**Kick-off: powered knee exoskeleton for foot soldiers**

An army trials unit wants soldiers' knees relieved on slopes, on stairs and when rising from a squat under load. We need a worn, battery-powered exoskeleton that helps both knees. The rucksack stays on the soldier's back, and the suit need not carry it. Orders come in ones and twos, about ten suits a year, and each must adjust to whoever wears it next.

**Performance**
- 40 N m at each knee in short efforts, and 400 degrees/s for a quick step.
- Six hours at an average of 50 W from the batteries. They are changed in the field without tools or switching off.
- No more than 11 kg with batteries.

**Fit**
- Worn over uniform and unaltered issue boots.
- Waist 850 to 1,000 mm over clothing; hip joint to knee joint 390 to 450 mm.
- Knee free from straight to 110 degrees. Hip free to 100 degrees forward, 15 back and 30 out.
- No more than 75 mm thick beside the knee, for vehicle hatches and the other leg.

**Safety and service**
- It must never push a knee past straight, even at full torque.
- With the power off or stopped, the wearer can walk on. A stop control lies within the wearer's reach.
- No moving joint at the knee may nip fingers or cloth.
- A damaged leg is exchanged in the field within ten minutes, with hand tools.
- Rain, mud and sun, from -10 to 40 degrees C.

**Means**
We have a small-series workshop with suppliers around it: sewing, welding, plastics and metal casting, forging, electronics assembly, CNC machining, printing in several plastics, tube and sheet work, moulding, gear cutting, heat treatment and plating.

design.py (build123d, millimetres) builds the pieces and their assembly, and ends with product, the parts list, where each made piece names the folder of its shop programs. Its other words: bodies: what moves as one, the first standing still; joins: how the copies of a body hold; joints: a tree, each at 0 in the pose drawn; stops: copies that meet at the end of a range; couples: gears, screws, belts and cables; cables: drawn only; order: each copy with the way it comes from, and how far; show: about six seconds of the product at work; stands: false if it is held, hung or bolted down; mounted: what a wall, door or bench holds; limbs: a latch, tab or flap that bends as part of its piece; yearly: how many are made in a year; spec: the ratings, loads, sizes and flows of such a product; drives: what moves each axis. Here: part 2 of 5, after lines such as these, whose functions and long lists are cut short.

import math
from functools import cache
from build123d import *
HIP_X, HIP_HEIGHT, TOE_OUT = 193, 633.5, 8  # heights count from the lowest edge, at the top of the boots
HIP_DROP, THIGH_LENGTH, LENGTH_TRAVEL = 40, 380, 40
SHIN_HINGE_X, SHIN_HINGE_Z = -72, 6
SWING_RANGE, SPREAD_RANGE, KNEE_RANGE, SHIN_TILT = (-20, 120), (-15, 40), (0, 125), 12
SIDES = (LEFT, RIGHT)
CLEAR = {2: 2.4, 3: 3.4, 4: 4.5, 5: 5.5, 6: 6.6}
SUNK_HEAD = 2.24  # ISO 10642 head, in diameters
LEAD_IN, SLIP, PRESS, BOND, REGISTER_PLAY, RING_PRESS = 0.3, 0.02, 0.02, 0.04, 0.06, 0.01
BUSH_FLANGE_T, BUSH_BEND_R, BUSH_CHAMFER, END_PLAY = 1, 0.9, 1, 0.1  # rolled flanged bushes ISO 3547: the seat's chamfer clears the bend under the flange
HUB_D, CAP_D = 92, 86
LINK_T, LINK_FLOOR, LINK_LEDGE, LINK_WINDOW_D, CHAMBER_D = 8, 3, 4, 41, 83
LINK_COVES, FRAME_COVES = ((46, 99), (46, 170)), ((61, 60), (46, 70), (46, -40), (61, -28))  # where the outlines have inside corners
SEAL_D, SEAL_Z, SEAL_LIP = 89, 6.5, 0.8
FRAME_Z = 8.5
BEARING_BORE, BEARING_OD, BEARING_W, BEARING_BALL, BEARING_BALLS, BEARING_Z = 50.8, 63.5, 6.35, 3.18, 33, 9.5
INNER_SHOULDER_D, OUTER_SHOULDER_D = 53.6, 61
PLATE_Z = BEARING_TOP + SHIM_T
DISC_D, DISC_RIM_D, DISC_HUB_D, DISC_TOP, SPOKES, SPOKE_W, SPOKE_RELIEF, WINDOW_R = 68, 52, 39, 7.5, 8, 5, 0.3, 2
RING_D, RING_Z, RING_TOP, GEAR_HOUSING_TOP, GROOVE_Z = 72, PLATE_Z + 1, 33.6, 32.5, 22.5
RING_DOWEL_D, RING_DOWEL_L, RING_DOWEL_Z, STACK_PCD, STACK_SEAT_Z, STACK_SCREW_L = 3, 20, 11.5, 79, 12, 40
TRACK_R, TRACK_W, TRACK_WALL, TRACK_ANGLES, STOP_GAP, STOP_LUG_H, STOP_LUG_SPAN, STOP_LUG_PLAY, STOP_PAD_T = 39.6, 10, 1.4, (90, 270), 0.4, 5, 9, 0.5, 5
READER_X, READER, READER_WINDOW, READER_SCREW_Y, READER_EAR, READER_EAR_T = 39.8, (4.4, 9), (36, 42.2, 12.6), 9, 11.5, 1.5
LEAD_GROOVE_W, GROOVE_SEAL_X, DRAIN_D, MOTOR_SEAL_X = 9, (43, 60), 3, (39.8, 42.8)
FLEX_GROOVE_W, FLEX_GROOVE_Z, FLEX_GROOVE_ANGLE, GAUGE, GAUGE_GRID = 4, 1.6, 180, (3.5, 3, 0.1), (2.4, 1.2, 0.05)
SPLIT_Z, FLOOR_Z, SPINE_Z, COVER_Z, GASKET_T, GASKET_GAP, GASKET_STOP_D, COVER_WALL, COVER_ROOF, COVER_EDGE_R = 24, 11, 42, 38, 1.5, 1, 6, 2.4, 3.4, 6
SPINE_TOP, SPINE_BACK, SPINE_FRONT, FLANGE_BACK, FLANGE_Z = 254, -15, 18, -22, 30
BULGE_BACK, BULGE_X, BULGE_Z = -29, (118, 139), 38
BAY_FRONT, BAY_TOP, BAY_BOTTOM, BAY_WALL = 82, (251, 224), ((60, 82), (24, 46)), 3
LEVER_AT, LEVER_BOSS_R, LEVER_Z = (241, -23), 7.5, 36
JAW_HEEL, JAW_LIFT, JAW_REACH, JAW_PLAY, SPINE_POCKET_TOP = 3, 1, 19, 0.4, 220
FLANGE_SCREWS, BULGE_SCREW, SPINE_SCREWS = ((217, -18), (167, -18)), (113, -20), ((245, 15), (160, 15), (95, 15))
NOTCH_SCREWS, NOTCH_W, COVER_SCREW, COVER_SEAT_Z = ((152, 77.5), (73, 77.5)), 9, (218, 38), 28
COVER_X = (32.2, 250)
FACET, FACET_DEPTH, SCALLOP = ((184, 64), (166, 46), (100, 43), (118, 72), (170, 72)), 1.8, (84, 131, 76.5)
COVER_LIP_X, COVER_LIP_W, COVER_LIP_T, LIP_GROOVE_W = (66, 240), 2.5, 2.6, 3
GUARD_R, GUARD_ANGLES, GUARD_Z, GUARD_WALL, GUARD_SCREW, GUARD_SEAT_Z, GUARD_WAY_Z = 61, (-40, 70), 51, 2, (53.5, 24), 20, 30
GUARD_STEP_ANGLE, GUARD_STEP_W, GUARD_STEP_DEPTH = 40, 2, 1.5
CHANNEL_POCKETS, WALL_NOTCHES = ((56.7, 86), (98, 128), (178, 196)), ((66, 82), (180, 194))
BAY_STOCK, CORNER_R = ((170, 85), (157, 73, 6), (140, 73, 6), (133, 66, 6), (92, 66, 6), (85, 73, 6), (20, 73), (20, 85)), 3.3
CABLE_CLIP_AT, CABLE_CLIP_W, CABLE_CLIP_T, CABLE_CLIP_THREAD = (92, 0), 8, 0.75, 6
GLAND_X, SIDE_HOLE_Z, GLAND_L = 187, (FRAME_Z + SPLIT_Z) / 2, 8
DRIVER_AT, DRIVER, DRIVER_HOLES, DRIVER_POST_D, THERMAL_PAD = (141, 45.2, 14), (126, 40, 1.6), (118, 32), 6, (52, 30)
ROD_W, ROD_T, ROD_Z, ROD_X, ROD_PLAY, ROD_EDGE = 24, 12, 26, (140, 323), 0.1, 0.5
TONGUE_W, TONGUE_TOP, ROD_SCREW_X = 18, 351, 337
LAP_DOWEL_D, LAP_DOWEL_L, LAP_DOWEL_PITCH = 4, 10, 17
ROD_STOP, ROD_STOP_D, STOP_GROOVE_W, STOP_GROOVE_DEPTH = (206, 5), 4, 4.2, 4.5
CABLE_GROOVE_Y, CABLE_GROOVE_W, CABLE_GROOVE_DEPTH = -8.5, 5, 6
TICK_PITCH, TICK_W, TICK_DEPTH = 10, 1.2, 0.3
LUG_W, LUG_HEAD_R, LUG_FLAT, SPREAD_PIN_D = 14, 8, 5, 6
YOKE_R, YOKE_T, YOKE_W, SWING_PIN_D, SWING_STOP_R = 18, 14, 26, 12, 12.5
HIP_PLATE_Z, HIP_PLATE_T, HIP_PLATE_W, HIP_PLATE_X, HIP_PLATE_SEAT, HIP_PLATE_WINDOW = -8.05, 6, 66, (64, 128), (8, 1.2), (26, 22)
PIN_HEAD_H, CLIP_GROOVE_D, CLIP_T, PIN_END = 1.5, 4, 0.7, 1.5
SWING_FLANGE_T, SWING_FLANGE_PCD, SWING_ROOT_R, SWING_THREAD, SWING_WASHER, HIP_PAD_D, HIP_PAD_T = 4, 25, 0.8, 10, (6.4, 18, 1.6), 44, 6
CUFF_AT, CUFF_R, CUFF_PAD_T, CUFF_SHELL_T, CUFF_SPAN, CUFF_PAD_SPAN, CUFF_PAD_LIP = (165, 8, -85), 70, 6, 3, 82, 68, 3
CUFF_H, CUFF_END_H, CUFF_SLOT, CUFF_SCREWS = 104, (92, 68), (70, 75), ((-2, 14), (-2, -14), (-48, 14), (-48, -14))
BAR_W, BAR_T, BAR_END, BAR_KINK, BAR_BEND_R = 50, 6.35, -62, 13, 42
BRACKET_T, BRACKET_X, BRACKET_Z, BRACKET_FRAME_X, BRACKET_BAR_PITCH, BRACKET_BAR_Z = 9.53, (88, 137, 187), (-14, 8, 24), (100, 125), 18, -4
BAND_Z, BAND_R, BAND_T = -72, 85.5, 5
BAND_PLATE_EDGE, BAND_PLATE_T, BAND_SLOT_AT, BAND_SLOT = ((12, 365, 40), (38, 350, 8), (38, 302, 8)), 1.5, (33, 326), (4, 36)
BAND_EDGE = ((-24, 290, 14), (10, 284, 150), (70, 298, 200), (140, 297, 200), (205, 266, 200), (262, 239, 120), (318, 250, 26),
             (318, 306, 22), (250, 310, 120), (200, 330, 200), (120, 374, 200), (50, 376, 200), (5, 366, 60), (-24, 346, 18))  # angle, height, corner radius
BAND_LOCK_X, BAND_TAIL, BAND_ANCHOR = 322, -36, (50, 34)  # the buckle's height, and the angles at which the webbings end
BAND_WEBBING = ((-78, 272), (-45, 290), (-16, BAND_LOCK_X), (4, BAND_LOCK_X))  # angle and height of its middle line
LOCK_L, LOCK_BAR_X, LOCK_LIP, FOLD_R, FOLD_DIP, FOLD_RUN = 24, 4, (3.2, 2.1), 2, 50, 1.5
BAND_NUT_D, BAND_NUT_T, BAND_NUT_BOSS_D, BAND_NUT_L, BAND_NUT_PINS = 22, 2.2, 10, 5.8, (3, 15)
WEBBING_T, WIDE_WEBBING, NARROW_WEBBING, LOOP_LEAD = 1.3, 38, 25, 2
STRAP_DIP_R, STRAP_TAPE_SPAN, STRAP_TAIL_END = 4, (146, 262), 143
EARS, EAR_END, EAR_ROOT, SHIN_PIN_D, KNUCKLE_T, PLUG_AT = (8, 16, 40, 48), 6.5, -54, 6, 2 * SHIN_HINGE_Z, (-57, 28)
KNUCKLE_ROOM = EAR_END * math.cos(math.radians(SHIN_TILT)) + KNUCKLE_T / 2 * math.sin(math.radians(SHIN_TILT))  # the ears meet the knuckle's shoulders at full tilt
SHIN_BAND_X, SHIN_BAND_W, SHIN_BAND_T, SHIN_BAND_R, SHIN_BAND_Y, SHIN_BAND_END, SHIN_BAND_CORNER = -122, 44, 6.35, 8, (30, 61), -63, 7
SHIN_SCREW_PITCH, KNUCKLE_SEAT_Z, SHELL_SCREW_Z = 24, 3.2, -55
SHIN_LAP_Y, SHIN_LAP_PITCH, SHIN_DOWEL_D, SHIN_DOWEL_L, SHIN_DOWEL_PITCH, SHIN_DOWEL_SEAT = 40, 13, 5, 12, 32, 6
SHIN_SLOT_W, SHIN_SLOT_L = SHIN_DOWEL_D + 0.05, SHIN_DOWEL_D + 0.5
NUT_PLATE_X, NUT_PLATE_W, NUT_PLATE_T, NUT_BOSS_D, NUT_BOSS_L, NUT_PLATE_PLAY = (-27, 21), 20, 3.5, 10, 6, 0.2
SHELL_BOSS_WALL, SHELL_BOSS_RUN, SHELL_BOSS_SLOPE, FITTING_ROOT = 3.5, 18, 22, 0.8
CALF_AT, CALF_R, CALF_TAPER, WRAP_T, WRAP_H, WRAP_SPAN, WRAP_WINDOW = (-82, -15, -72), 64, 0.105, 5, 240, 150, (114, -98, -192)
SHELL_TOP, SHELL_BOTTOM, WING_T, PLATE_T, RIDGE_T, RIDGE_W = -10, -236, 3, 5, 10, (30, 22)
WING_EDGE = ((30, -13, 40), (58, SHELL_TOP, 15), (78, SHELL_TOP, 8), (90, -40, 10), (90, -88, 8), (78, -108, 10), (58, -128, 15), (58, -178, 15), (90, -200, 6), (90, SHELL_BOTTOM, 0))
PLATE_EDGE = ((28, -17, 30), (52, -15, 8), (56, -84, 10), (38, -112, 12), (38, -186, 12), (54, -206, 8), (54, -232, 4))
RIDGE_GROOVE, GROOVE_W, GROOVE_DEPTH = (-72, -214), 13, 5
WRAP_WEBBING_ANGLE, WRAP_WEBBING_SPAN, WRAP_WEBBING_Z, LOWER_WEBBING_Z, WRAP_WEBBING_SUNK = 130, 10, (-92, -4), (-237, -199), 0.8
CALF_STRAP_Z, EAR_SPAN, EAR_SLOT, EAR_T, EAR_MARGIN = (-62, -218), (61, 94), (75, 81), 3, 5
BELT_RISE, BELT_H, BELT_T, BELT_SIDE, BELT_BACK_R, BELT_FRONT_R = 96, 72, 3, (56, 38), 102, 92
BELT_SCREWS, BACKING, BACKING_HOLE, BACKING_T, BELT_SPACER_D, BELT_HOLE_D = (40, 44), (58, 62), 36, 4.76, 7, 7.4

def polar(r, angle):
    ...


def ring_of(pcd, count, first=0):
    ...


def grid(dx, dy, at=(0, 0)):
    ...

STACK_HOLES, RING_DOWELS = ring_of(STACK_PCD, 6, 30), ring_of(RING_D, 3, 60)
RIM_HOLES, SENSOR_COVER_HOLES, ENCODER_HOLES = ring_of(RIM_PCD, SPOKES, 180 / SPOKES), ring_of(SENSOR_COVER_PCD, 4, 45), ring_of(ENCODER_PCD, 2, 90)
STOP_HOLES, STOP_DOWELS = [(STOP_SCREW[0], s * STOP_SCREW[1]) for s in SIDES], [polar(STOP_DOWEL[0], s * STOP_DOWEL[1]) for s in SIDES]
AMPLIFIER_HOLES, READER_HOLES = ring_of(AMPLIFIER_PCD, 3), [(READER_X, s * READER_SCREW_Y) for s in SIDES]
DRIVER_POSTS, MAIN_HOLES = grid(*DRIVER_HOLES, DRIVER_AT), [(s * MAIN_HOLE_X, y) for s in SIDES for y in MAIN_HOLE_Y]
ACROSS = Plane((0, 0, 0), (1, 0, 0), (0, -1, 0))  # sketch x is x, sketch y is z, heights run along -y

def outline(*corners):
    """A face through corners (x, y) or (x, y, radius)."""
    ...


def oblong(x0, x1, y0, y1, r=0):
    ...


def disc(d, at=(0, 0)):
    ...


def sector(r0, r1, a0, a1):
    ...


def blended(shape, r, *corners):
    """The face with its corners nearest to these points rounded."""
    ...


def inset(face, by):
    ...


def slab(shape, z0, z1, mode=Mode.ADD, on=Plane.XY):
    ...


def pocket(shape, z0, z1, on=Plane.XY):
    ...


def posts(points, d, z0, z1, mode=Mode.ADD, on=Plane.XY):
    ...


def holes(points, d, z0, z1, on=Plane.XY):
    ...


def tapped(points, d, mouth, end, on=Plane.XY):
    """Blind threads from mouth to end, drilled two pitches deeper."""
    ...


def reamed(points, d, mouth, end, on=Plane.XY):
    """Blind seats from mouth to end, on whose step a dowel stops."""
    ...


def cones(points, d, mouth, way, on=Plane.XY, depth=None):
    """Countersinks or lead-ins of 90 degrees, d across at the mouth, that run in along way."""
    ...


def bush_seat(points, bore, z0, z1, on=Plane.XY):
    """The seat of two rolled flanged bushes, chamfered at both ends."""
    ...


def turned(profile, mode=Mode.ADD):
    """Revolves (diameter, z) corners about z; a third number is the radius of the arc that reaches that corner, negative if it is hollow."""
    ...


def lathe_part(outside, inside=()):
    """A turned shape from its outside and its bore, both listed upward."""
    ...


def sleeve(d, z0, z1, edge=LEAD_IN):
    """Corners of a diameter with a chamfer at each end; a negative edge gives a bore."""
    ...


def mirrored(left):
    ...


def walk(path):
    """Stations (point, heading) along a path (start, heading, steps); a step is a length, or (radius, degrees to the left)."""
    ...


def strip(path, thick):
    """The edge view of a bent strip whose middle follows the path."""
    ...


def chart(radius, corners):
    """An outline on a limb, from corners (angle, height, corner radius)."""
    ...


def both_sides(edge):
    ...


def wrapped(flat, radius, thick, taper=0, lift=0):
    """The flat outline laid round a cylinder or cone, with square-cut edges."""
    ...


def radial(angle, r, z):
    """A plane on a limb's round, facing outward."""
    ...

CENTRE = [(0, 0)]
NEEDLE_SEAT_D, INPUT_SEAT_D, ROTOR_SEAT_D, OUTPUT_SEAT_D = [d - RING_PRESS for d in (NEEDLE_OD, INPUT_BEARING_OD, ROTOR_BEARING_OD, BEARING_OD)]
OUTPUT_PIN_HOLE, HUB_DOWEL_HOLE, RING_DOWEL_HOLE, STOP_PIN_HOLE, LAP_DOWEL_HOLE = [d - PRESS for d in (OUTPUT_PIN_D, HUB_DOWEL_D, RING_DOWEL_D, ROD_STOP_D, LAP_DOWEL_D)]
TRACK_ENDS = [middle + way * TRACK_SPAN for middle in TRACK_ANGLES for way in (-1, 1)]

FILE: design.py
@cache
def make_shin_link_left():
    tip, fork, half = SHIN_HINGE_X - EAR_END, SHIN_HINGE_X + KNUCKLE_ROOM + 1.6, TRACK_W / 2 - STOP_LUG_PLAY
    arm = outline((0, EARS[0]), (0, HUB_D / 2 - 1), (SHIN_HINGE_X + 14, EARS[3], 20), (tip, EARS[3], 1), (tip, EARS[2], 1), (fork, EARS[2], 1.6), (fork, EARS[1], 1.6),
                  (tip, EARS[1], 1), (tip, EARS[0], 1))
    with BuildPart() as link:
        slab(blended(disc(HUB_D) + arm, 2, *[polar(*at) for at in LINK_COVES]), 0, LINK_T)
        for end in TRACK_ENDS[::2]:  # the stop lugs
            slab(sector(TRACK_R - half, TRACK_R + half, end, end + 2 * STOP_LUG_SPAN), -STOP_LUG_H, 0)
        for low, high in ((0, EARS[1]), (EARS[2], 2 * EARS[3])):  # the ears are as thick as the knuckle
            slab(arm & oblong(2 * tip, EAR_ROOT, low, high, 3), LINK_T, KNUCKLE_T)
        holes(CENTRE, SEAL_D, SEAL_Z, LINK_T)
        holes(CENTRE, CHAMBER_D, LINK_LEDGE, LINK_T)  # centres the encoder's ring
        holes(CENTRE, DISC_D, LINK_FLOOR, LINK_T)
        cones(CENTRE, DISC_D + 2 * LEAD_IN, LINK_LEDGE, -1, depth=LEAD_IN)
        holes(CENTRE, LINK_WINDOW_D, 0, LINK_T)
        pocket(Rot(0, 0, FLEX_GROOVE_ANGLE) * oblong(LINK_WINDOW_D / 2 - 3, DISC_D / 2 + 2.5, -FLEX_GROOVE_W / 2, FLEX_GROOVE_W / 2, 1.7), FLEX_GROOVE_Z, LINK_T)
        holes(RIM_HOLES, CLEAR[4], 0, LINK_FLOOR)
        cones(RIM_HOLES, 4 * SUNK_HEAD, 0, 1)
        holes(SENSOR_COVER_HOLES, 3, 0, LINK_FLOOR)
        holes([PLUG_AT], 4, 0, LINK_T)  # takes the zeroing jig, and a plug screw in service
        holes([(SHIN_HINGE_X, SHIN_HINGE_Z)], SHIN_PIN_D, -EARS[0], -EARS[3], ACROSS)
    return link.part


@cache
def make_shin_link_right():
    return mirrored(make_shin_link_left())


# ---- Thigh housing
def bay_outline():
    """The electronics bay, drawn on under the spine and the guard."""
    slope = (BAY_TOP[0] - BAY_TOP[1]) / (BAY_FRONT - SPINE_FRONT)
    return outline((BAY_BOTTOM[1][0], 0), (BAY_TOP[0] + slope * SPINE_FRONT, 0), (BAY_TOP[1], BAY_FRONT, 18), (*BAY_BOTTOM[0], 12), BAY_BOTTOM[1])


def spine_outline(front):
    """The spine with its rear flange, bulge and lever lug."""
    plan = outline((0, front), (0, BULGE_BACK), (BULGE_X[0], BULGE_BACK, 25), (BULGE_X[1], FLANGE_BACK, 15), (LEVER_AT[0] - 2 * LEVER_BOSS_R, FLANGE_BACK, 6),
                   (LEVER_AT[0] - LEVER_BOSS_R, LEVER_AT[1] - LEVER_BOSS_R, 6), (LEVER_AT[0] + LEVER_BOSS_R, LEVER_AT[1] - LEVER_BOSS_R, 6), (SPINE_TOP, SPINE_BACK, 2), (SPINE_TOP, front))
    return plan


def beside_spine(face, gap=0):
    """What of the bay lies in front of the spine and outside the guard."""
    return (face - oblong(0, 2 * SPINE_TOP, -1, SPINE_FRONT + LEAD_IN + gap) - disc(2 * (GUARD_R + LEAD_IN + gap))).faces().sort_by(SortBy.AREA)[-1]


def bay_room(wall, post_d):
    """The room inside the bay's wall, which swells round two of the cover screws; the third has a post of its own."""
    room = beside_spine(inset(bay_outline(), wall), wall)
    for x, y in NOTCH_SCREWS:
        room -= oblong(x - post_d / 2, x + post_d / 2, y - post_d / 2, BAY_FRONT + 9, post_d / 2 - 0.1)
    return (room - disc(post_d, COVER_SCREW)).faces().sort_by(SortBy.AREA)[-1]


def bay_pocket():
    """The milled room of the bay, with stock left for the cover's and the bracket's threads."""
    room = beside_spine(inset(bay_outline(), BAY_WALL), BAY_WALL) - outline(*BAY_STOCK)
    corners = [v for v in room.face().vertices() if v.Y < SPINE_FRONT + 2 * BAY_WALL or v.X < BAY_BOTTOM[0][0] or abs(v.Y - BAY_FRONT + BAY_WALL) < 0.1 and v.X < BAY_STOCK[0][0]]
    return blended(room, CORNER_R, *corners) - disc(9, COVER_SCREW)


CHANNEL_HALF = ROD_W / 2 + ROD_PLAY
ROD_FLOOR, ROD_ROOF = ROD_Z - ROD_T / 2, ROD_Z + ROD_T / 2
GUARD_HOLE = [polar(*GUARD_SCREW)]
COVER_HOLES = [*NOTCH_SCREWS, COVER_SCREW]
FRAME_THREAD, BRACKET_THREAD, SPINE_SEAT_Z = 8, 12, 10.2
BRACKET_HOLES, DRAIN_HOLE = [(x, SIDE_HOLE_Z) for x in BRACKET_FRAME_X], [(GROOVE_SEAL_X[1] + DRAIN_D / 2, 0)]


@cache
def make_thigh_frame_left():
    plan = blended(spine_outline(SPINE_FRONT) + beside_spine(bay_outline(), -1), CORNER_R, (BAY_TOP[0], SPINE_FRONT))
    plate = disc(HUB_D) + sector(HUB_D / 2 - 1, GUARD_R, *GUARD_ANGLES) + (bay_outline() & oblong(0, GUARD_R + 9, 0, BAY_FRONT)) + oblong(0, GUARD_R + 9, BULGE_BACK, 0)
    with BuildPart() as frame:
        slab(blended(plate, CORNER_R, *[polar(*at) for at in FRAME_COVES]), FRAME_Z, PLATE_Z)
        slab((plan - disc(2 * (GUARD_R + LEAD_IN))).faces().sort_by(SortBy.AREA)[-1], FRAME_Z, SPLIT_Z)
        # output bearing and the seat of the drive
        holes(CENTRE, OUTER_SHOULDER_D, FRAME_Z, PLATE_Z)
        holes(CENTRE, OUTPUT_SEAT_D, BEARING_Z, PLATE_Z)
        cones(CENTRE, OUTPUT_SEAT_D + 2 * LEAD_IN, PLATE_Z, -1, depth=LEAD_IN)
        holes(STACK_HOLES, CLEAR[3], FRAME_Z, PLATE_Z)
        holes(STACK_HOLES, 6, FRAME_Z, STACK_SEAT_Z)
        reamed(RING_DOWELS, RING_DOWEL_HOLE, PLATE_Z, RING_DOWEL_Z)
        holes(STOP_HOLES, 4, FRAME_Z, PLATE_Z)
        holes(STOP_DOWELS, STOP_PIN_HOLE, FRAME_Z, PLATE_Z)
        holes(GUARD_HOLE, 3, FRAME_Z, PLATE_Z)
        # the rod's channel, and the cable ways under it
        pocket(oblong(GUARD_R - 9, SPINE_TOP, -CHANNEL_HALF, CHANNEL_HALF), ROD_FLOOR, SPLIT_Z)
        for x0, x1 in CHANNEL_POCKETS:
            pocket(oblong(x0, x1, -CHANNEL_HALF, CHANNEL_HALF, CORNER_R), FLOOR_Z, SPLIT_Z)
        for x0, x1 in WALL_NOTCHES:
            pocket(oblong(x0, x1, 0, SPINE_FRONT + 9), FLOOR_Z, SPLIT_Z)
        pocket(oblong(READER_WINDOW[0] + 1, GUARD_R + 5, -LEAD_GROOVE_W / 2, LEAD_GROOVE_W / 2), FLOOR_Z, PLATE_Z)
        holes(DRAIN_HOLE, DRAIN_D, FRAME_Z, FLOOR_Z)  # rain that runs down the rod leaves here, above the groove's seal
        pocket(oblong(*READER_WINDOW[:2], -READER_EAR - 1, READER_EAR + 1, 1.7), FLOOR_Z, PLATE_Z)  # this floor sets the reader's gap
        pocket(oblong(*READER_WINDOW[:2], -READER_WINDOW[2] / 2, READER_WINDOW[2] / 2, 1.7), FRAME_Z, PLATE_Z)
        holes(READER_HOLES, 2, FRAME_Z, FLOOR_Z)
        holes([ROD_STOP], STOP_PIN_HOLE, FRAME_Z, ROD_FLOOR)
        tapped([CABLE_CLIP_AT], 3, ROD_FLOOR, ROD_FLOOR - CABLE_CLIP_THREAD)
        holes(SPINE_SCREWS, CLEAR[3], FRAME_Z, SPLIT_Z)
        holes(SPINE_SCREWS, 6, FRAME_Z, SPINE_SEAT_Z)
        tapped([*FLANGE_SCREWS, BULGE_SCREW], 3, SPLIT_Z, SPLIT_Z - FRAME_THREAD)
        holes([LEVER_AT], 5, FRAME_Z, SPLIT_Z)
        holes([(GLAND_X, SIDE_HOLE_Z)], 12, -FLANGE_BACK, CHANNEL_HALF - CORNER_R, ACROSS)  # cable gland M12 x 1.5
        # the driver's bay
        pocket(bay_pocket(), FLOOR_Z, SPLIT_Z)
        posts(DRIVER_POSTS, DRIVER_POST_D, FLOOR_Z, DRIVER_AT[2])
        holes(DRIVER_POSTS, 3, FRAME_Z, DRIVER_AT[2])
        tapped(COVER_HOLES, 3, SPLIT_Z, SPLIT_Z - FRAME_THREAD)
        tapped(BRACKET_HOLES, 6, -BAY_FRONT, BRACKET_THREAD - BAY_FRONT, ACROSS)
    return frame.part


@cache
def make_thigh_frame_right():
    return mirrored(make_thigh_frame_left())


SPINE_EDGE, BULGE_SEAT_Z, FLANGE_SEAT_D, SPINE_THREAD = 1.5, 30, 7, 7.5
CHANNEL_ROOF, JAW_ROOF, JAW_ROOM = ROD_ROOF + 2 * ROD_PLAY, LEVER_Z + 2 * JAW_PLAY, [LEVER_AT[0] + way * (LEVER_BOSS_R + JAW_PLAY) for way in (-1, 1)]


@cache
def make_spine_cover_left():
    plan = (spine_outline(SPINE_FRONT) & oblong(0, JAW_ROOM[0], BULGE_BACK, 0)) - disc(2 * (GUARD_R + LEAD_IN))
    with BuildPart() as cover:
        slab(oblong(0, SPINE_TOP, SPINE_BACK, SPINE_FRONT), SPLIT_Z, SPINE_Z)
        chamfer(cover.edges().group_by(Axis.Z)[-1], SPINE_EDGE)
        holes(CENTRE, 2 * (GUARD_R + LEAD_IN), SPLIT_Z, SPINE_Z)
        slab(plan, SPLIT_Z, FLANGE_Z)
        slab(plan & outline((0, 0), (0, BULGE_BACK), (BULGE_X[0] + 4, BULGE_BACK), (BULGE_X[1] + 4, SPINE_BACK), (BULGE_X[1] + 4, 0)), FLANGE_Z, BULGE_Z)
        pocket(oblong(0, SPINE_TOP, -CHANNEL_HALF, CHANNEL_HALF), SPLIT_Z, CHANNEL_ROOF)
        pocket(oblong(GUARD_R + 4, SPINE_POCKET_TOP, 2 - CHANNEL_HALF, CHANNEL_HALF - 2, CORNER_R), SPLIT_Z, SPINE_Z - 3)  # lightening
        pocket(oblong(*JAW_ROOM, BULGE_BACK - 9, LEVER_AT[1] + JAW_REACH + JAW_PLAY, CORNER_R), SPLIT_Z, JAW_ROOF)
        with BuildSketch(ACROSS.offset(-SPINE_FRONT)):  # the groove that holds the thigh cover's lip down
            with Locations((sum(COVER_LIP_X) / 2, COVER_Z - LIP_GROOVE_W / 2)):
                SlotCenterToCenter(COVER_LIP_X[1] - COVER_LIP_X[0] + 1, LIP_GROOVE_W)
        extrude(amount=COVER_LIP_W + LEAD_IN, mode=Mode.SUBTRACT)
        holes(FLANGE_SCREWS, FLANGE_SEAT_D, FLANGE_Z, SPINE_Z)
        holes([BULGE_SCREW], FLANGE_SEAT_D, BULGE_SEAT_Z, SPINE_Z)
        holes([*FLANGE_SCREWS, BULGE_SCREW], CLEAR[3], SPLIT_Z, SPINE_Z)
        tapped(SPINE_SCREWS, 3, SPLIT_Z, SPLIT_Z + SPINE_THREAD)
    return cover.part


@cache
def make_spine_cover_right():
    return mirrored(make_spine_cover_left())


JAW_STEP = -LEVER_AT[1] - ROD_W / 2 - JAW_PLAY

@cache
def make_clamp_jaw():
    """The lug under the lever, about its stud: the heel stands on the frame, and the toe presses the rod with 0.27 of the stud's force."""
    r = LEVER_BOSS_R
    with BuildPart() as jaw:
        slab(outline((-r, -r, 6), (r, -r, 6), (r, JAW_REACH, CORNER_R), (-r, JAW_REACH, CORNER_R)), SPLIT_Z, LEVER_Z)
        pocket(oblong(-r, r, JAW_HEEL - r, JAW_REACH), SPLIT_Z, SPLIT_Z + JAW_LIFT)
        pocket(oblong(-r, r, JAW_STEP, JAW_REACH), SPLIT_Z, ROD_ROOF)
        holes(CENTRE, CLEAR[5], SPLIT_Z, LEVER_Z)
    return jaw.part


@cache
def make_thigh_cover_left():
    """Its lip is hooked under the spine and its front is swung down and screwed, so that the gasket is held shut along both long edges."""
    rim, (scallop_low, scallop_high, scallop_y) = SPLIT_Z + GASKET_GAP, SCALLOP
    with BuildPart() as hollow:
        slab(inset(bay_outline(), COVER_WALL), rim - 1, COVER_Z - COVER_ROOF)
        chamfer(hollow.edges().group_by(Axis.Z)[-1], 2.5)
        slab(bay_room(COVER_WALL, NOTCH_W + 2 * COVER_WALL), rim, COVER_Z, Mode.INTERSECT)
        pocket(oblong(NOTCH_SCREWS[1][0], NOTCH_SCREWS[0][0], scallop_y - COVER_WALL, BAY_FRONT), rim, COVER_Z)
    with BuildPart() as cover:
        slab(bay_outline(), rim, COVER_Z)
        fillet(cover.edges().group_by(Axis.Z)[-1], COVER_EDGE_R)
        pocket(oblong(0, 2 * SPINE_TOP, -1, SPINE_FRONT + LEAD_IN) + disc(2 * (GUARD_R + LEAD_IN)), rim, COVER_Z)
        slab(oblong(*COVER_X, 0, BAY_FRONT + 1), rim, COVER_Z, Mode.INTERSECT)  # blunts both tips
        add(hollow.part, mode=Mode.SUBTRACT)
        nose, root = SPINE_FRONT - COVER_LIP_W, SPINE_FRONT + LEAD_IN
        slab(outline((root, COVER_Z - COVER_LIP_T), (root, COVER_Z), (nose + LEAD_IN, COVER_Z), (nose, COVER_Z - LEAD_IN), (nose, COVER_Z - COVER_LIP_T + 0.6)), *COVER_LIP_X, on=Plane.YZ)
        pocket(oblong(scallop_low, scallop_high, scallop_y, BAY_FRONT + 9, 5), COVER_SEAT_Z, COVER_Z)
        low, high = min(y for _, y in FACET), max(y for _, y in FACET)
        pocket(outline(*FACET), 0, 3, Plane((0, 0, COVER_Z - FACET_DEPTH * high / (high - low) + 0.2), (1, 0, 0), (0, -FACET_DEPTH, high - low)))
        for x, y in NOTCH_SCREWS:
            pocket(oblong(x - NOTCH_W / 2, x + NOTCH_W / 2, y - NOTCH_W / 2, BAY_FRONT + 9, NOTCH_W / 2 - 0.1), COVER_SEAT_Z, COVER_Z)
        holes([COVER_SCREW], 6.5, COVER_SEAT_Z, COVER_Z)
        holes(COVER_HOLES, CLEAR[3], rim, COVER_Z)
    return cover.part


@cache
def make_thigh_cover_right():
    return mirrored(make_thigh_cover_left())


@cache
def make_cover_gasket():
    with BuildPart() as gasket:
        slab(beside_spine(bay_outline()) - bay_room(BAY_WALL, 9) + disc(9, COVER_SCREW) + oblong(COVER_SCREW[0] - 2, COVER_SCREW[0] + 2, SPINE_FRONT + 1, COVER_SCREW[1]), 0, GASKET_T)
        holes(COVER_HOLES, GASKET_STOP_D + 0.2, 0, GASKET_T)
    return gasket.part


@cache
def make_guard_left():
    first, last = GUARD_ANGLES
    with BuildPart() as guard:
        slab(sector(CAP_D / 2 + LEAD_IN, GUARD_R, first, last), PLATE_Z, GUARD_Z)
        fillet(guard.edges().group_by(Axis.Z)[-1].sort_by(SortBy.LENGTH)[-1], 3)
        holes(CENTRE, HUB_D + 2 * LEAD_IN, PLATE_Z, GEAR_HOUSING_TOP + 0.5)
        pocket(sector(CAP_D / 2, CAP_D / 2 + GUARD_STEP_W, GUARD_STEP_ANGLE, last + 1), GUARD_Z - GUARD_STEP_DEPTH, GUARD_Z)
        pocket(sector(CAP_D / 2, GUARD_R - GUARD_WALL, first + 3, GUARD_SCREW[1] - 6), PLATE_Z, GUARD_Z - GUARD_WALL - 1)
        pocket(sector(CAP_D / 2, GUARD_R - GUARD_WALL, GUARD_SCREW[1] + 6, last - 3), PLATE_Z, GUARD_Z - GUARD_WALL - 1)
        pocket(oblong(CAP_D / 2, GUARD_R + 1, -9.5, 9.5), PLATE_Z, GUARD_WAY_Z)  # the motor's leads leave here
        holes(GUARD_HOLE, 6.5, GUARD_SEAT_Z, GUARD_Z)
        holes(GUARD_HOLE, CLEAR[3], PLATE_Z, GUARD_Z)
    return guard.part


@cache
def make_guard_right():
    return mirrored(make_guard_left())


# ---- Rod and hip
TICKS = [SPINE_TOP + k * TICK_PITCH for k in range(-LENGTH_TRAVEL // TICK_PITCH, LENGTH_TRAVEL // TICK_PITCH + 1)]

LAP_DOWELS = [(ROD_SCREW_X + s * LAP_DOWEL_PITCH / 2, 0) for s in SIDES]  # they carry the knee's reaction, 1.65 kN each at most; the screw only clamps


@cache
def make_rod_left():
    reach = LENGTH_TRAVEL + ROD_STOP_D / 2
    with BuildPart() as rod:
        slab(oblong(*ROD_X, -ROD_W / 2, ROD_W / 2), ROD_FLOOR, ROD_ROOF)
        chamfer(rod.edges().filter_by(Axis.X), ROD_EDGE)
        tongue = ((ROD_X[1] - 1, ROD_W / 2 - ROD_EDGE, 0), (ROD_X[1], ROD_W / 2 - ROD_EDGE, 0), (ROD_X[1], TONGUE_W / 2, 2.4), (TONGUE_TOP, TONGUE_W / 2, 3))
        slab(outline(*[(x, s * y, r) for s in SIDES for x, y, r in tongue[::s]]), ROD_Z, ROD_ROOF)
        holes([(ROD_SCREW_X, 0)], CLEAR[6], ROD_Z, ROD_ROOF)
        reamed(LAP_DOWELS, LAP_DOWEL_D + SLIP, ROD_Z, ROD_FLOOR + LAP_DOWEL_L + LEAD_IN)
        cones(LAP_DOWELS, LAP_DOWEL_D + 2 * LEAD_IN, ROD_Z, 1, depth=LEAD_IN)
        pocket(oblong(*ROD_X, CABLE_GROOVE_Y - CABLE_GROOVE_W / 2, CABLE_GROOVE_Y + CABLE_GROOVE_W / 2), ROD_FLOOR, ROD_FLOOR + CABLE_GROOVE_DEPTH)
        with BuildSketch(Plane.XY.offset(ROD_FLOOR)):  # the groove whose ends stop the slide
            with Locations(ROD_STOP):
                SlotOverall(2 * reach, STOP_GROOVE_W)
        extrude(amount=STOP_GROOVE_DEPTH, mode=Mode.SUBTRACT)
        with Locations(*[(x, ROD_W / 2, ROD_Z) for x in TICKS]):  # length scale, read at the housing's top
            Box(TICK_W, 2 * TICK_DEPTH, ROD_T, mode=Mode.SUBTRACT)
    return rod.part


@cache
def make_rod_right():
    return mirrored(make_rod_left())


LUG_SCREW, LUG_DOWELS = (ROD_SCREW_X - THIGH_LENGTH, 0), [(x - THIGH_LENGTH, y) for x, y in LAP_DOWELS]


@cache
def make_hip_lug():
    foot, shoulder, half = ROD_X[1] + LEAD_IN - THIGH_LENGTH, TONGUE_TOP - THIGH_LENGTH, ROD_T / 2
    inner, outer = [Vector(*polar(LUG_HEAD_R, a)) for a in SPREAD_RANGE]  # each flat meets the yoke at one end of the range
    inner_end, outer_end = inner + Vector(*polar(LUG_FLAT, SPREAD_RANGE[0] - 90)), outer + Vector(*polar(LUG_FLAT, SPREAD_RANGE[1] + 90))
    side = outline((foot, -half), (-14, -half, 10), (-4, inner_end.Y, 10), (inner_end.X, inner_end.Y), (inner.X, inner.Y), (outer.X, outer.Y), (outer_end.X, outer_end.Y),
                   (-5, outer_end.Y - 1, 6), (-14, half, 10), (shoulder + 2.5, half), (shoulder + 2.5, 0, 2.5), (foot, 0))
    with BuildPart() as lug:
        slab(side, -LUG_W / 2, LUG_W / 2, on=ACROSS)
        bush_seat(CENTRE, SPREAD_PIN_D, -LUG_W / 2, LUG_W / 2, ACROSS)  # two flanged bushes 6 x 8 x 7
        holes([LUG_SCREW], CLEAR[6], -half, 0)
        holes(LUG_DOWELS, LAP_DOWEL_HOLE, -half, 0)
    return lug.part


SWING_MIDDLE, SWING_HALF = sum(SWING_RANGE) / 2, (SWING_RANGE[1] - SWING_RANGE[0]) / 2
SWING_STOPS = [polar(SWING_STOP_R, -s * SWING_MIDDLE) for s in SIDES]


@cache
def make_hip_yoke():
    tip, gap, root = -HIP_DROP - YOKE_T / 2, LUG_W / 2 + BUSH_FLANGE_T + END_PLAY / 2, LUG_HEAD_R + 0.1 - HIP_DROP
    with BuildPart() as yoke:
        slab(blended(disc(2 * YOKE_R) + oblong(tip, 0, -YOKE_W / 2, YOKE_W / 2), 10, (-14, YOKE_W / 2), (-14, -YOKE_W / 2)), -YOKE_T / 2, YOKE_T / 2)
        fillet(yoke.edges().group_by(Axis.X)[0].filter_by(Axis.Y), YOKE_T / 2 - 0.5)
        pocket(oblong(tip - 9, root, -gap, gap, 1.6), -YOKE_T / 2, YOKE_T / 2)
        holes([(-HIP_DROP, 0)], SPREAD_PIN_D, -YOKE_W / 2, YOKE_W / 2, ACROSS)
        bush_seat(CENTRE, SWING_PIN_D, -YOKE_T / 2, YOKE_T / 2)  # two flanged bushes 12 x 14 x 7
        with BuildSketch(Plane.XY.offset(-YOKE_T / 2)):  # the groove whose ends stop the swing
            SlotArc(Edge.make_three_point_arc(*[polar(SWING_STOP_R, way * (SWING_HALF - 0.4)) for way in (-1, 0, 1)]), STOP_GROOVE_W)
        extrude(amount=STOP_GROOVE_DEPTH, mode=Mode.SUBTRACT)
    return yoke.part


HIP_PLATE_HOLES, POD_HOLES = grid(*BELT_SCREWS, (BELT_RISE, 0)), [(BELT_RISE, s * BELT_SCREWS[1] / 2) for s in SIDES]
SWING_HOLES = ring_of(SWING_FLANGE_PCD, 4)


@cache
def make_hip_plate():
    low, top, half = HIP_PLATE_Z - HIP_PLATE_T, HIP_PLATE_X[1], HIP_PLATE_W / 2
    with BuildPart() as plate:
        slab(outline((-YOKE_R, -YOKE_R, YOKE_R - 1), (20, -YOKE_R, 40), (HIP_PLATE_X[0], -half, 20), (top, -half, 10), (top, half, 10), (HIP_PLATE_X[0], half, 20), (20, YOKE_R, 40), (-YOKE_R, YOKE_R, YOKE_R - 1)), low, HIP_PLATE_Z)
        pocket(oblong(BELT_RISE - HIP_PLATE_WINDOW[0] - 20, BELT_RISE + HIP_PLATE_WINDOW[0] - 5, -HIP_PLATE_WINDOW[1] / 2, HIP_PLATE_WINDOW[1] / 2, 8), low, HIP_PLATE_Z)
        holes(HIP_PLATE_HOLES, CLEAR[4], low, HIP_PLATE_Z)
        holes(HIP_PLATE_HOLES, HIP_PLATE_SEAT[0], HIP_PLATE_Z - HIP_PLATE_SEAT[1], HIP_PLATE_Z)
        holes(POD_HOLES, 4, low, HIP_PLATE_Z)  # either hip takes the control pod
        holes(CENTRE, SWING_PIN_D, low, HIP_PLATE_Z)
        cones(CENTRE, SWING_PIN_D + 2 * BUSH_CHAMFER, low, 1, depth=BUSH_CHAMFER)  # clears the radius at the swing pin's root
        holes(SWING_HOLES, 4, low, HIP_PLATE_Z)
        holes(SWING_STOPS, STOP_PIN_HOLE, low, HIP_PLATE_Z)  # one for the left hip's stop pin, one for the right
    return plate.part


SWING_PIN_TOP, SWING_SHANK_D = HIP_PLATE_T + YOKE_T + 2 * BUSH_FLANGE_T + END_PLAY, SWING_PIN_D - SLIP
SWING_PIN_OUTSIDE = [*sleeve(2 * YOKE_R, -SWING_FLANGE_T, 0)[:2], (2 * YOKE_R, 0), (SWING_SHANK_D + 2 * SWING_ROOT_R, 0), (SWING_SHANK_D, SWING_ROOT_R, -SWING_ROOT_R),
                     *sleeve(SWING_SHANK_D, 0, SWING_PIN_TOP, 0.5)[2:]]


@cache
def make_swing_pin():
    """A stub axle, solid where it leaves the hip plate, with its flange screwed to the plate's inner side.
    The worst moment across it, 42 N m, bends it with 250 MPa, pulls on a screw with 1.4 kN and loads the bushes with 110 MPa."""
    with BuildPart() as pin:
        lathe_part(SWING_PIN_OUTSIDE)
        tapped(CENTRE, 6, SWING_PIN_TOP, SWING_PIN_TOP - SWING_THREAD)
        holes(SWING_HOLES, CLEAR[4], -SWING_FLANGE_T, 0)
        cones(SWING_HOLES, 4 * SUNK_HEAD, -SWING_FLANGE_T, 1)
    return pin.part


@cache
def make_hip_pad():
    with BuildPart() as pad:
        posts(CENTRE, HIP_PAD_D, 0, HIP_PAD_T)
    return pad.part


def pin_outside(d, grip):
    """Corners of a headed hinge pin, with length for an E-clip DIN 6799 4, whose groove is cut later."""
    return [*sleeve(d + 3, -PIN_HEAD_H, 0)[:2], (d + 3, 0), (d - 2 * SLIP, 0), *sleeve(d - 2 * SLIP, 0, grip + END_PLAY + CLIP_T + PIN_END)[2:]]


def hinge_pin(d, grip):
    with BuildPart() as pin:
        lathe_part(pin_outside(d, grip))
        pocket(disc(d + 1) - disc(CLIP_GROOVE_D), grip + END_PLAY, grip + END_PLAY + CLIP_T + 0.1)
    return pin.part


@cache
def make_spread_pin():
    return hinge_pin(SPREAD_PIN_D, YOKE_W)


@cache
def make_shin_pin():
    return hinge_pin(SHIN_PIN_D, EARS[3] - EARS[0])


BAND_NUT_OUTSIDE = [(BAND_NUT_D - 2, -BAND_NUT_T), (BAND_NUT_D, 1 - BAND_NUT_T), (BAND_NUT_D, 0), (BAND_NUT_BOSS_D, 0), *sleeve(BAND_NUT_BOSS_D, 0, BAND_NUT_L)[2:]]
BAND_NUT_HOLES = ring_of(BAND_NUT_PINS[1], 2)


@cache
def make_band_nut():
    with BuildPart() as nut:
        lathe_part(BAND_NUT_OUTSIDE)
        holes(CENTRE, 6, -BAND_NUT_T, BAND_NUT_L)
        holes(BAND_NUT_HOLES, BAND_NUT_PINS[0], -BAND_NUT_T, 0)  # for a pin spanner
    return nut.part


def band_flat():
    return chart(BAND_R, BAND_EDGE)


def band_plate_flat():
    return chart(BAND_R + BAND_T, both_sides(BAND_PLATE_EDGE))


BAND_HOLE_ANGLE, BAND_HOLE_D = 90, BAND_NUT_BOSS_D + 0.5
BAND_SLOTS = [(s * BAND_SLOT_AT[0], BAND_SLOT_AT[1]) for s in SIDES]


def band_slot():
    wide, high = BAND_SLOT
    return oblong(-wide / 2, wide / 2, -high / 2, high / 2, wide / 2 - 0.2)


def band_layer(flat, radius, thick, hole_angle, slots=()):
    with BuildPart() as layer:
        add(wrapped(flat, radius, thick))
        holes(CENTRE, BAND_HOLE_D, -1, thick + 1, radial(hole_angle, radius, ROD_SCREW_X))
        for angle, height in slots:
            pocket(band_slot(), -1, thick + 1, radial(angle, radius, height))
    return layer.part


@cache
def make_thigh_band_left():
    return band_layer(band_flat(), BAND_R, BAND_T, BAND_HOLE_ANGLE)


@cache
def make_thigh_band_right():
    return mirrored(make_thigh_band_left())


@cache
def make_band_plate():
    return band_layer(band_plate_flat(), BAND_R + BAND_T, BAND_PLATE_T, 0, BAND_SLOTS)


def hairpin(start, end):
    """Webbing that runs on the band from one angle to the ladder lock at the front, round a bar of it, and back on itself to the other angle."""
    r, way = BAND_R + BAND_T + WEBBING_T / 2, -math.copysign(1, start)
    bar = -way * math.degrees((LOCK_BAR_X + LOOP_LEAD) / r)
    out, lies = (polar(r, start), start + way * 90), bar
    for _ in range(2):  # the second turn levels the tail where it comes to lie
        steps = [(r, bar - start), LOOP_LEAD, (FOLD_R, -way * (180 + FOLD_DIP)), FOLD_RUN, (FOLD_R, way * FOLD_DIP + lies - bar), FOLD_RUN]
        at = walk((*out, steps))[-1][0]
        lies = math.degrees(math.atan2(at.Y, at.X))
    return *out, [*steps, (at.length, end - lies)]


def band_webbing_edges():
    """Both layers seen from outside, one on the other."""
    line = [(BAND_WEBBING[0][0] - 1, BAND_WEBBING[0][1]), *BAND_WEBBING[1:]]
    return chart(BAND_R, [(a, x + way * NARROW_WEBBING / 2, 40 if 0 < k < len(line) - 1 else 0) for way in SIDES for k, (a, x) in list(enumerate(line))[::way]])


@cache
def make_band_webbing_left():
    """Sewn to the band's inner end. Its tail is pulled through the ladder lock to tighten the band, and out of it to open the band."""
    with BuildPart() as webbing:
        slab(strip(hairpin(BAND_WEBBING[0][0], BAND_TAIL), WEBBING_T), BAND_WEBBING[0][1] - NARROW_WEBBING, BAND_LOCK_X + NARROW_WEBBING)
        add(wrapped(band_webbing_edges(), BAND_R, BAND_T + 4 * FOLD_R), mode=Mode.INTERSECT)
    return webbing.part


@cache
def make_band_anchor():
    with BuildPart() as webbing:
        slab(strip(hairpin(*BAND_ANCHOR), WEBBING_T), -NARROW_WEBBING / 2, NARROW_WEBBING / 2)
    return webbing.part


@cache
def make_band_webbing_right():
    return mirrored(make_band_webbing_left())


# ---- Thigh cuff
CUFF_SHELL_R, BAR_R = CUFF_R + CUFF_PAD_T, CUFF_R + CUFF_PAD_T + CUFF_SHELL_T
BAR_HOLES = [(CUFF_AT[0] + s * BRACKET_BAR_PITCH / 2, BRACKET_BAR_Z) for s in SIDES]


def cuff_flat(radius, span, extra):
    half, (outer, inner) = CUFF_H / 2 + extra, [h / 2 + extra for h in CUFF_END_H]
    return chart(radius, [(a, way * h, r) for way in SIDES for a, h, r in ((-span, inner, 14), (-30, half, 120), (40, half, 120), (span, outer, 12))[::way]])


@cache
def make_cuff_shell():
    with BuildPart() as shell:
        add(wrapped(cuff_flat(CUFF_SHELL_R, CUFF_SPAN, 0), CUFF_SHELL_R, CUFF_SHELL_T))
        for s in SIDES:
            pocket(sector(CUFF_R, BAR_R + 1, s * CUFF_SLOT[0], s * CUFF_SLOT[1]), -WIDE_WEBBING / 2 - 1, WIDE_WEBBING / 2 + 1)
        for a, z in CUFF_SCREWS:
            holes(CENTRE, CLEAR[4], -1, CUFF_SHELL_T + 1, radial(a, CUFF_SHELL_R, z))
            cones(CENTRE, 4 * SUNK_HEAD + 0.6, -0.3, 1, radial(a, CUFF_SHELL_R, z))
    return shell.part


@cache
def make_cuff_pad():
    with BuildPart() as pad:
        add(wrapped(cuff_flat(CUFF_R, CUFF_PAD_SPAN, CUFF_PAD_LIP), CUFF_R, CUFF_PAD_T))
    return pad.part


def bar_path():
    """From the inner end round the thigh's front, then straight out to the tab behind the bracket."""
    r, tab = BAR_R + BAR_T / 2, BAY_FRONT - CUFF_AT[1] - BAR_T / 2
    leaves, kink = polar(r, BAR_KINK), math.radians(BAR_KINK)
    straight = (leaves[0] - tab - BAR_BEND_R * (1 - math.cos(kink))) / math.sin(kink)
    rest = BRACKET_Z[1] - CUFF_AT[2] - leaves[1] - straight * math.cos(kink) - BAR_BEND_R * math.sin(kink)
    return polar(r, BAR_END), BAR_END + 90, [(r, BAR_KINK - BAR_END), straight, (BAR_BEND_R, -BAR_KINK), rest]


@cache
def make_cuff_bar():
    """It bends with 120 MPa at the knee's peak torque, and half of that at the rated one."""
    with BuildPart() as bar:
        slab(strip(bar_path(), BAR_T), -BAR_W / 2, BAR_W / 2)
        for a, z in CUFF_SCREWS:
            holes(CENTRE, 4, -1, BAR_T + 1, radial(a, BAR_R, z))
        holes([(z - CUFF_AT[2], x - CUFF_AT[0]) for x, z in BAR_HOLES], CLEAR[6], CUFF_R - 9, BAR_R, Plane.YZ)
    return bar.part


def bracket_outline():
    (x0, x1, x2), (z0, z1, z2) = BRACKET_X, BRACKET_Z
    return outline((x0, z0, 6), (x2, z0, 4), (x2, z1, 4), (x1, z1, 6), (x1, z2, 4), (x0, z2, 4))


@cache
def make_cuff_bracket():
    """Its screws are of grade 10.9 and set to 9 kN; the cuff pries on one with 5.1 kN at most."""
    with BuildPart() as bracket:
        slab(bracket_outline(), 0, BRACKET_T)
        holes([*BRACKET_HOLES, *BAR_HOLES], CLEAR[6], 0, BRACKET_T)
    return bracket.part


# ---- Straps: each end goes through a slot and folds back. One is locked in a tri-glide, which sets the size; the other closes on hook-and-loop tape.
# The tri-glide takes a strap in by 40 and the tape lets it out by 40. The shortest tape then still has 15 cm2, which holds 110 N, where a fold pulls with 60 N at peak torque.
def calf_strap_r(z):
    return CALF_R + WRAP_T + CALF_TAPER * (z + NARROW_WEBBING / 2)


STRAPS = dict(cuff=(CUFF_SHELL_R - WEBBING_T, CUFF_SLOT[1], CUFF_SPAN, 98, WIDE_WEBBING),
              upper=(calf_strap_r(CALF_STRAP_Z[0]), EAR_SLOT[1], EAR_SPAN[1], 112, NARROW_WEBBING),
              lower=(calf_strap_r(CALF_STRAP_Z[1]), EAR_SLOT[1], EAR_SPAN[1], 118, NARROW_WEBBING))  # inner radius; angles of the slot's edge, the ear's end and the tri-glide; width


def strap_path(kind):
    """From the tail under the tri-glide up onto the ear, through its slot, round the limb, through the other slot and back along the tape."""
    radius, slot, ear, *_ = STRAPS[kind]
    inner, loop, r = radius + WEBBING_T / 2, (EAR_T + WEBBING_T) / 2, STRAP_DIP_R
    second, outer, start = inner + WEBBING_T + END_PLAY, inner + 2 * loop, slot + math.degrees(LOOP_LEAD / inner)
    low, high = second + r, outer - r  # how far out the centres of the dip's two bends lie
    across = math.degrees(math.acos((low ** 2 + high ** 2 - 4 * r ** 2) / (2 * low * high)))
    over = math.degrees(math.acos((low ** 2 - high ** 2 - 4 * r ** 2) / (4 * r * high)))
    fold = [LOOP_LEAD, (loop, -180), LOOP_LEAD]
    return polar(second, STRAP_TAIL_END), STRAP_TAIL_END - 90, [(second, ear + across - STRAP_TAIL_END), (r, over - across), (r, -over), (outer, start - ear), *fold,
                                                                (inner, 360 - 2 * start), *fold, (outer, start + STRAP_TAPE_SPAN[0] - 360)]


def strap(kind):
    with BuildPart() as webbing:
        slab(strip(strap_path(kind), WEBBING_T), -STRAPS[kind][-1] / 2, STRAPS[kind][-1] / 2)
    return webbing.part


@cache
def make_cuff_strap():
    return strap("cuff")


@cache
def make_upper_calf_strap():
    return strap("upper")


@cache
def make_lower_calf_strap():
    return strap("lower")


# ---- Shin
KNUCKLE_Y = (EARS[1] + BUSH_FLANGE_T + END_PLAY / 2, EARS[2] - BUSH_FLANGE_T - END_PLAY / 2)
KNUCKLE_HOLES, SHIN_DOWELS = [[(SHIN_BAND_X + s * pitch / 2, SHIN_LAP_Y) for s in SIDES] for pitch in (SHIN_LAP_PITCH, SHIN_DOWEL_PITCH)]  # the dowels carry the knee's torque, 1.5 kN each at most; the screws only clamp
KNUCKLE_Z = (SHIN_HINGE_Z - KNUCKLE_T / 2, SHIN_HINGE_Z + KNUCKLE_T / 2)
SHELL_SCREWS = [(SHIN_BAND_X + s * SHIN_SCREW_PITCH / 2, SHELL_SCREW_Z) for s in SIDES]
SHELL_SEAT = SHIN_BAND_Y[1] - CALF_AT[1]


@cache
def make_shin_knuckle_left():
    top, shoulder, foot = SHIN_HINGE_X + KNUCKLE_T / 2, SHIN_HINGE_X - KNUCKLE_ROOM, SHIN_BAND_X - SHIN_BAND_W / 2
    with BuildPart() as knuckle:
        slab(outline((top, KNUCKLE_Y[0]), (top, KNUCKLE_Y[1]), (shoulder, KNUCKLE_Y[1], 1.7), (shoulder, EARS[3], 1), (foot, EARS[3], 4), (foot, SHIN_LAP_Y - 7, 4),
                     (SHIN_BAND_X + 10, SHIN_BAND_Y[0], 30), (shoulder - 7, EARS[0], 4), (shoulder, EARS[0], 1), (shoulder, KNUCKLE_Y[0], 1.7)), *KNUCKLE_Z)
        chamfer(knuckle.edges().group_by(Axis.X)[-1].filter_by(Axis.Y), 2)
        pocket(oblong(foot, SHIN_BAND_X + SHIN_BAND_W / 2 + LEAD_IN, 0, EARS[3]), KNUCKLE_Z[0], KNUCKLE_SEAT_Z)
        holes(KNUCKLE_HOLES, 5, *KNUCKLE_Z)
        reamed(SHIN_DOWELS, SHIN_DOWEL_D - PRESS, KNUCKLE_SEAT_Z, KNUCKLE_SEAT_Z + SHIN_DOWEL_SEAT)
        cones(SHIN_DOWELS, SHIN_DOWEL_D + 2 * LEAD_IN, KNUCKLE_SEAT_Z, 1, depth=LEAD_IN + PRESS)
        bush_seat([(SHIN_HINGE_X, SHIN_HINGE_Z)], SHIN_PIN_D, -KNUCKLE_Y[0], -KNUCKLE_Y[1], ACROSS)  # two flanged bushes 6 x 8 x 8
    return knuckle.part


@cache
def make_shin_knuckle_right():
    return mirrored(make_shin_knuckle_left())


SHIN_BAND_Z = KNUCKLE_SEAT_Z - SHIN_BAND_T
SHIN_BAND_SIDE = SHIN_BAND_Z - CALF_AT[2]
SHIN_BAND_PATH = ((SHELL_SEAT + SHIN_BAND_T / 2, SHIN_BAND_END - CALF_AT[2]), 90,
                  [SHIN_BAND_Z - SHIN_BAND_END - SHIN_BAND_R, (SHIN_BAND_R + SHIN_BAND_T / 2, 90), SHIN_BAND_Y[1] - SHIN_BAND_Y[0] - SHIN_BAND_R])


def on_band(points):
    """Places of the lap, across and along the band's width."""
    return [(y - CALF_AT[1], x - SHIN_BAND_X) for x, y in points]


SHIN_HOLE_AT, SHIN_SLOT_AT = on_band(SHIN_DOWELS)  # one dowel locates the band; the other bears on the flanks of a slot that points at the first


@cache
def make_shin_band():
    inside, outside = -SHIN_BAND_SIDE, -SHIN_BAND_SIDE - SHIN_BAND_T
    with BuildPart() as band:
        slab(strip(SHIN_BAND_PATH, SHIN_BAND_T), -SHIN_BAND_W / 2, SHIN_BAND_W / 2)
        fillet(band.edges().filter_by(Axis.X).group_by(Axis.Y)[0], SHIN_BAND_CORNER)
        holes([(z - CALF_AT[2], x - SHIN_BAND_X) for x, z in SHELL_SCREWS], CLEAR[5], SHELL_SEAT, SHELL_SEAT + SHIN_BAND_T, Plane.YZ)
        holes(on_band(KNUCKLE_HOLES), CLEAR[5], inside, outside, ACROSS)
        cones(on_band(KNUCKLE_HOLES), 5 * SUNK_HEAD, inside, -1, ACROSS)
        holes([SHIN_HOLE_AT], SHIN_DOWEL_D + SLIP, inside, outside, ACROSS)
        cones([SHIN_HOLE_AT], SHIN_DOWEL_D + 2 * LEAD_IN, outside, 1, ACROSS, LEAD_IN)
        with BuildSketch(ACROSS.offset(outside)):
            with Locations(SHIN_SLOT_AT):
                SlotOverall(SHIN_SLOT_L, SHIN_SLOT_W, rotation=90)
        extrude(amount=SHIN_BAND_T, mode=Mode.SUBTRACT)
        chamfer(band.edges(Select.LAST).group_by(Axis.Y)[-1], LEAD_IN)
    return band.part


NUT_BOSSES = [(s * SHIN_SCREW_PITCH / 2, 0) for s in SIDES]
NUT_SEAT = Plane((SHELL_SEAT, SHELL_SCREW_Z - CALF_AT[2], SHIN_BAND_X - CALF_AT[0]), (0, 0, 1), (1, 0, 0))  # the band's seat on the shell


def nut_plate_outline(more=0):
    return oblong(NUT_PLATE_X[0] - more, NUT_PLATE_X[1] + more, -NUT_PLATE_W / 2 - more, NUT_PLATE_W / 2 + more, 5)


@cache
def make_nut_plate():
    """It lies inside the shin shell. The band's screws clamp on its bosses, and the shell, shut in between the two, bears 2 MPa."""
    with BuildPart() as plate:
        slab(nut_plate_outline(), -NUT_BOSS_L - NUT_PLATE_T, -NUT_BOSS_L)
        posts(NUT_BOSSES, NUT_BOSS_D, -NUT_BOSS_L, 0)
        holes(NUT_BOSSES, 5, -NUT_BOSS_L - NUT_PLATE_T, 0)
    return plate.part


def shell_r(z):
    return CALF_R + WRAP_T + CALF_TAPER * z

@cache
def make_shin_shell_left():
    """Cast solid, without layers: where the knee's torque enters at the nut plate, it bends the shell both along the leg and round it."""
    radius, rise, half = CALF_R, WRAP_T, NUT_PLATE_W / 2 + SHELL_BOSS_WALL
    with BuildPart() as ridge:
        for z, width in zip((WING_EDGE[0][1] - 5, SHELL_BOTTOM), RIDGE_W):
            with BuildSketch(Plane.XY.offset(z)):
                add(outline(polar(shell_r(z) + 2, -33), (shell_r(z) + RIDGE_T, -width / 2, 12), (shell_r(z) + RIDGE_T, width / 2, 12), polar(shell_r(z) + 2, 33)))
        loft()
        chamfer(ridge.edges().group_by(Axis.Z)[-1].group_by(Axis.X)[-1], 2.5)
    with BuildPart() as fittings:
        add(ridge.part)
        with BuildPart():  # the boss over the nut plate, which runs out below the band
            slab(oblong(NUT_PLATE_X[0] - SHELL_BOSS_RUN, NUT_PLATE_X[1] + SHELL_BOSS_WALL, -half, half, 5), -26, 0, on=NUT_SEAT)
            pocket(oblong(-2 * SHELL_BOSS_RUN, 0, -20, 20), 0, SHELL_BOSS_RUN, Plane(NUT_SEAT.location * Pos(-SHIN_BAND_W / 2 - 1, 0, 0) * Rot(0, -SHELL_BOSS_SLOPE, 0)))
        for z in CALF_STRAP_Z:  # ears for the straps
            for s in SIDES:
                slab(sector(calf_strap_r(z) - 4, calf_strap_r(z) + WEBBING_T + EAR_T, s * EAR_SPAN[0], s * EAR_SPAN[1]), z - NARROW_WEBBING / 2 - EAR_MARGIN, z + NARROW_WEBBING / 2 + EAR_MARGIN)
        turned([(0, SHELL_BOTTOM - 1), *[(2 * (shell_r(z) + FITTING_ROOT), z) for z in (SHELL_BOTTOM - 1, 0)], (0, 0)], Mode.SUBTRACT)
        pocket(outline(*[(s * (shell_r(z) + FITTING_ROOT), z) for s in SIDES for z in (SHELL_BOTTOM - 1, 0)[::s]]), -radius, 0, Plane.YZ)  # the ears' ends are straight inside, so that the core draws
    with BuildPart() as shell:
        add(wrapped(chart(radius, both_sides([(a, z - 2 * (z == SHELL_BOTTOM), r) for a, z, r in WING_EDGE])), radius, WING_T, CALF_TAPER, rise))
        add(wrapped(chart(radius, both_sides(PLATE_EDGE)), radius, PLATE_T - 1.5, CALF_TAPER, rise + 1.5))
        add(fittings.part)
        pocket(disc(4 * radius), SHELL_BOTTOM - 9, SHELL_BOTTOM + 0.4)
        pocket(oblong(SHELL_SEAT, 2 * radius, SHIN_BAND_END - CALF_AT[2] - 0.5, radius), *[SHIN_BAND_X - CALF_AT[0] + s * (SHIN_BAND_W / 2 + 0.5) for s in (-1, 1)])
        pocket(nut_plate_outline(NUT_PLATE_PLAY), -30, -NUT_BOSS_L, NUT_SEAT)
        holes(NUT_BOSSES, NUT_BOSS_D + 2 * NUT_PLATE_PLAY, -NUT_BOSS_L, 0, NUT_SEAT)
        pocket(oblong(-GROOVE_W / 2, GROOVE_W / 2, *RIDGE_GROOVE, 5), 0, 9, Plane((shell_r(0) + RIDGE_T - GROOVE_DEPTH, 0, 0), (0, 1, 0), (1, 0, -CALF_TAPER)))
        for z in CALF_STRAP_Z:
            span, inside = (z - NARROW_WEBBING / 2 - 1, z + NARROW_WEBBING / 2 + 1), calf_strap_r(z) + WEBBING_T
            for s in SIDES:
                pocket(sector(calf_strap_r(z) - 6, inside, s * EAR_SLOT[0], s * 90) + sector(calf_strap_r(z) - 6, radius + 12, s * EAR_SLOT[0], s * EAR_SLOT[1]), *span)
            pocket(oblong(-radius, 0, -inside, inside), *span)
    return shell.part


@cache
def make_shin_shell_right():
    return mirrored(make_shin_shell_left())


def wrap_flat():
    edge, top, bottom = WRAP_WINDOW
    return chart(CALF_R, both_sides([(25, -3, 60), (60, 0, 60), (WRAP_SPAN, 0, 18), (WRAP_SPAN, top + 14, 10), (edge, top - 8, 14), (edge, bottom, 12), (WRAP_SPAN, bottom - 4, 8), (WRAP_SPAN, -WRAP_H, 8)]))


@cache
def make_calf_wrap():
    with BuildPart() as wrap:
        add(wrapped(wrap_flat(), CALF_R, WRAP_T, CALF_TAPER))
    return wrap.part


WRAP_WEBBING_LIFT = WRAP_T - WRAP_WEBBING_SUNK  # its seams draw it into the foam


def wrap_webbing_flat(ends):
    return chart(CALF_R, both_sides([(WRAP_WEBBING_SPAN, z, 1) for z in ends]))


def wrap_webbing(ends):
    with BuildPart() as webbing:
        add(wrapped(wrap_webbing_flat(ends), CALF_R, WEBBING_T, CALF_TAPER, WRAP_WEBBING_LIFT))
    return webbing.part


@cache
def make_wrap_webbing():
    return wrap_webbing(WRAP_WEBBING_Z)


@cache
def make_lower_wrap_webbing():
    return wrap_webbing(LOWER_WEBBING_Z)


# ---- Belt, about its middle: x to the wearer's left, y backward
BELT_SIDE_AT = Vector(HIP_X, 0) + Vector(*polar(HIP_PLATE_Z - HIP_PLATE_T - BELT_T / 2, TOE_OUT))
BELT_FRONT = walk(((BELT_SIDE_AT.X, BELT_SIDE_AT.Y), TOE_OUT - 90, [BELT_SIDE[0], (BELT_FRONT_R, -90 - TOE_OUT)]))[-1][0]
BELT_BACK = walk(((BELT_SIDE_AT.X, BELT_SIDE_AT.Y), TOE_OUT + 90, [BELT_SIDE[1], (BELT_BACK_R, 90 - TOE_OUT)]))[-1][0]
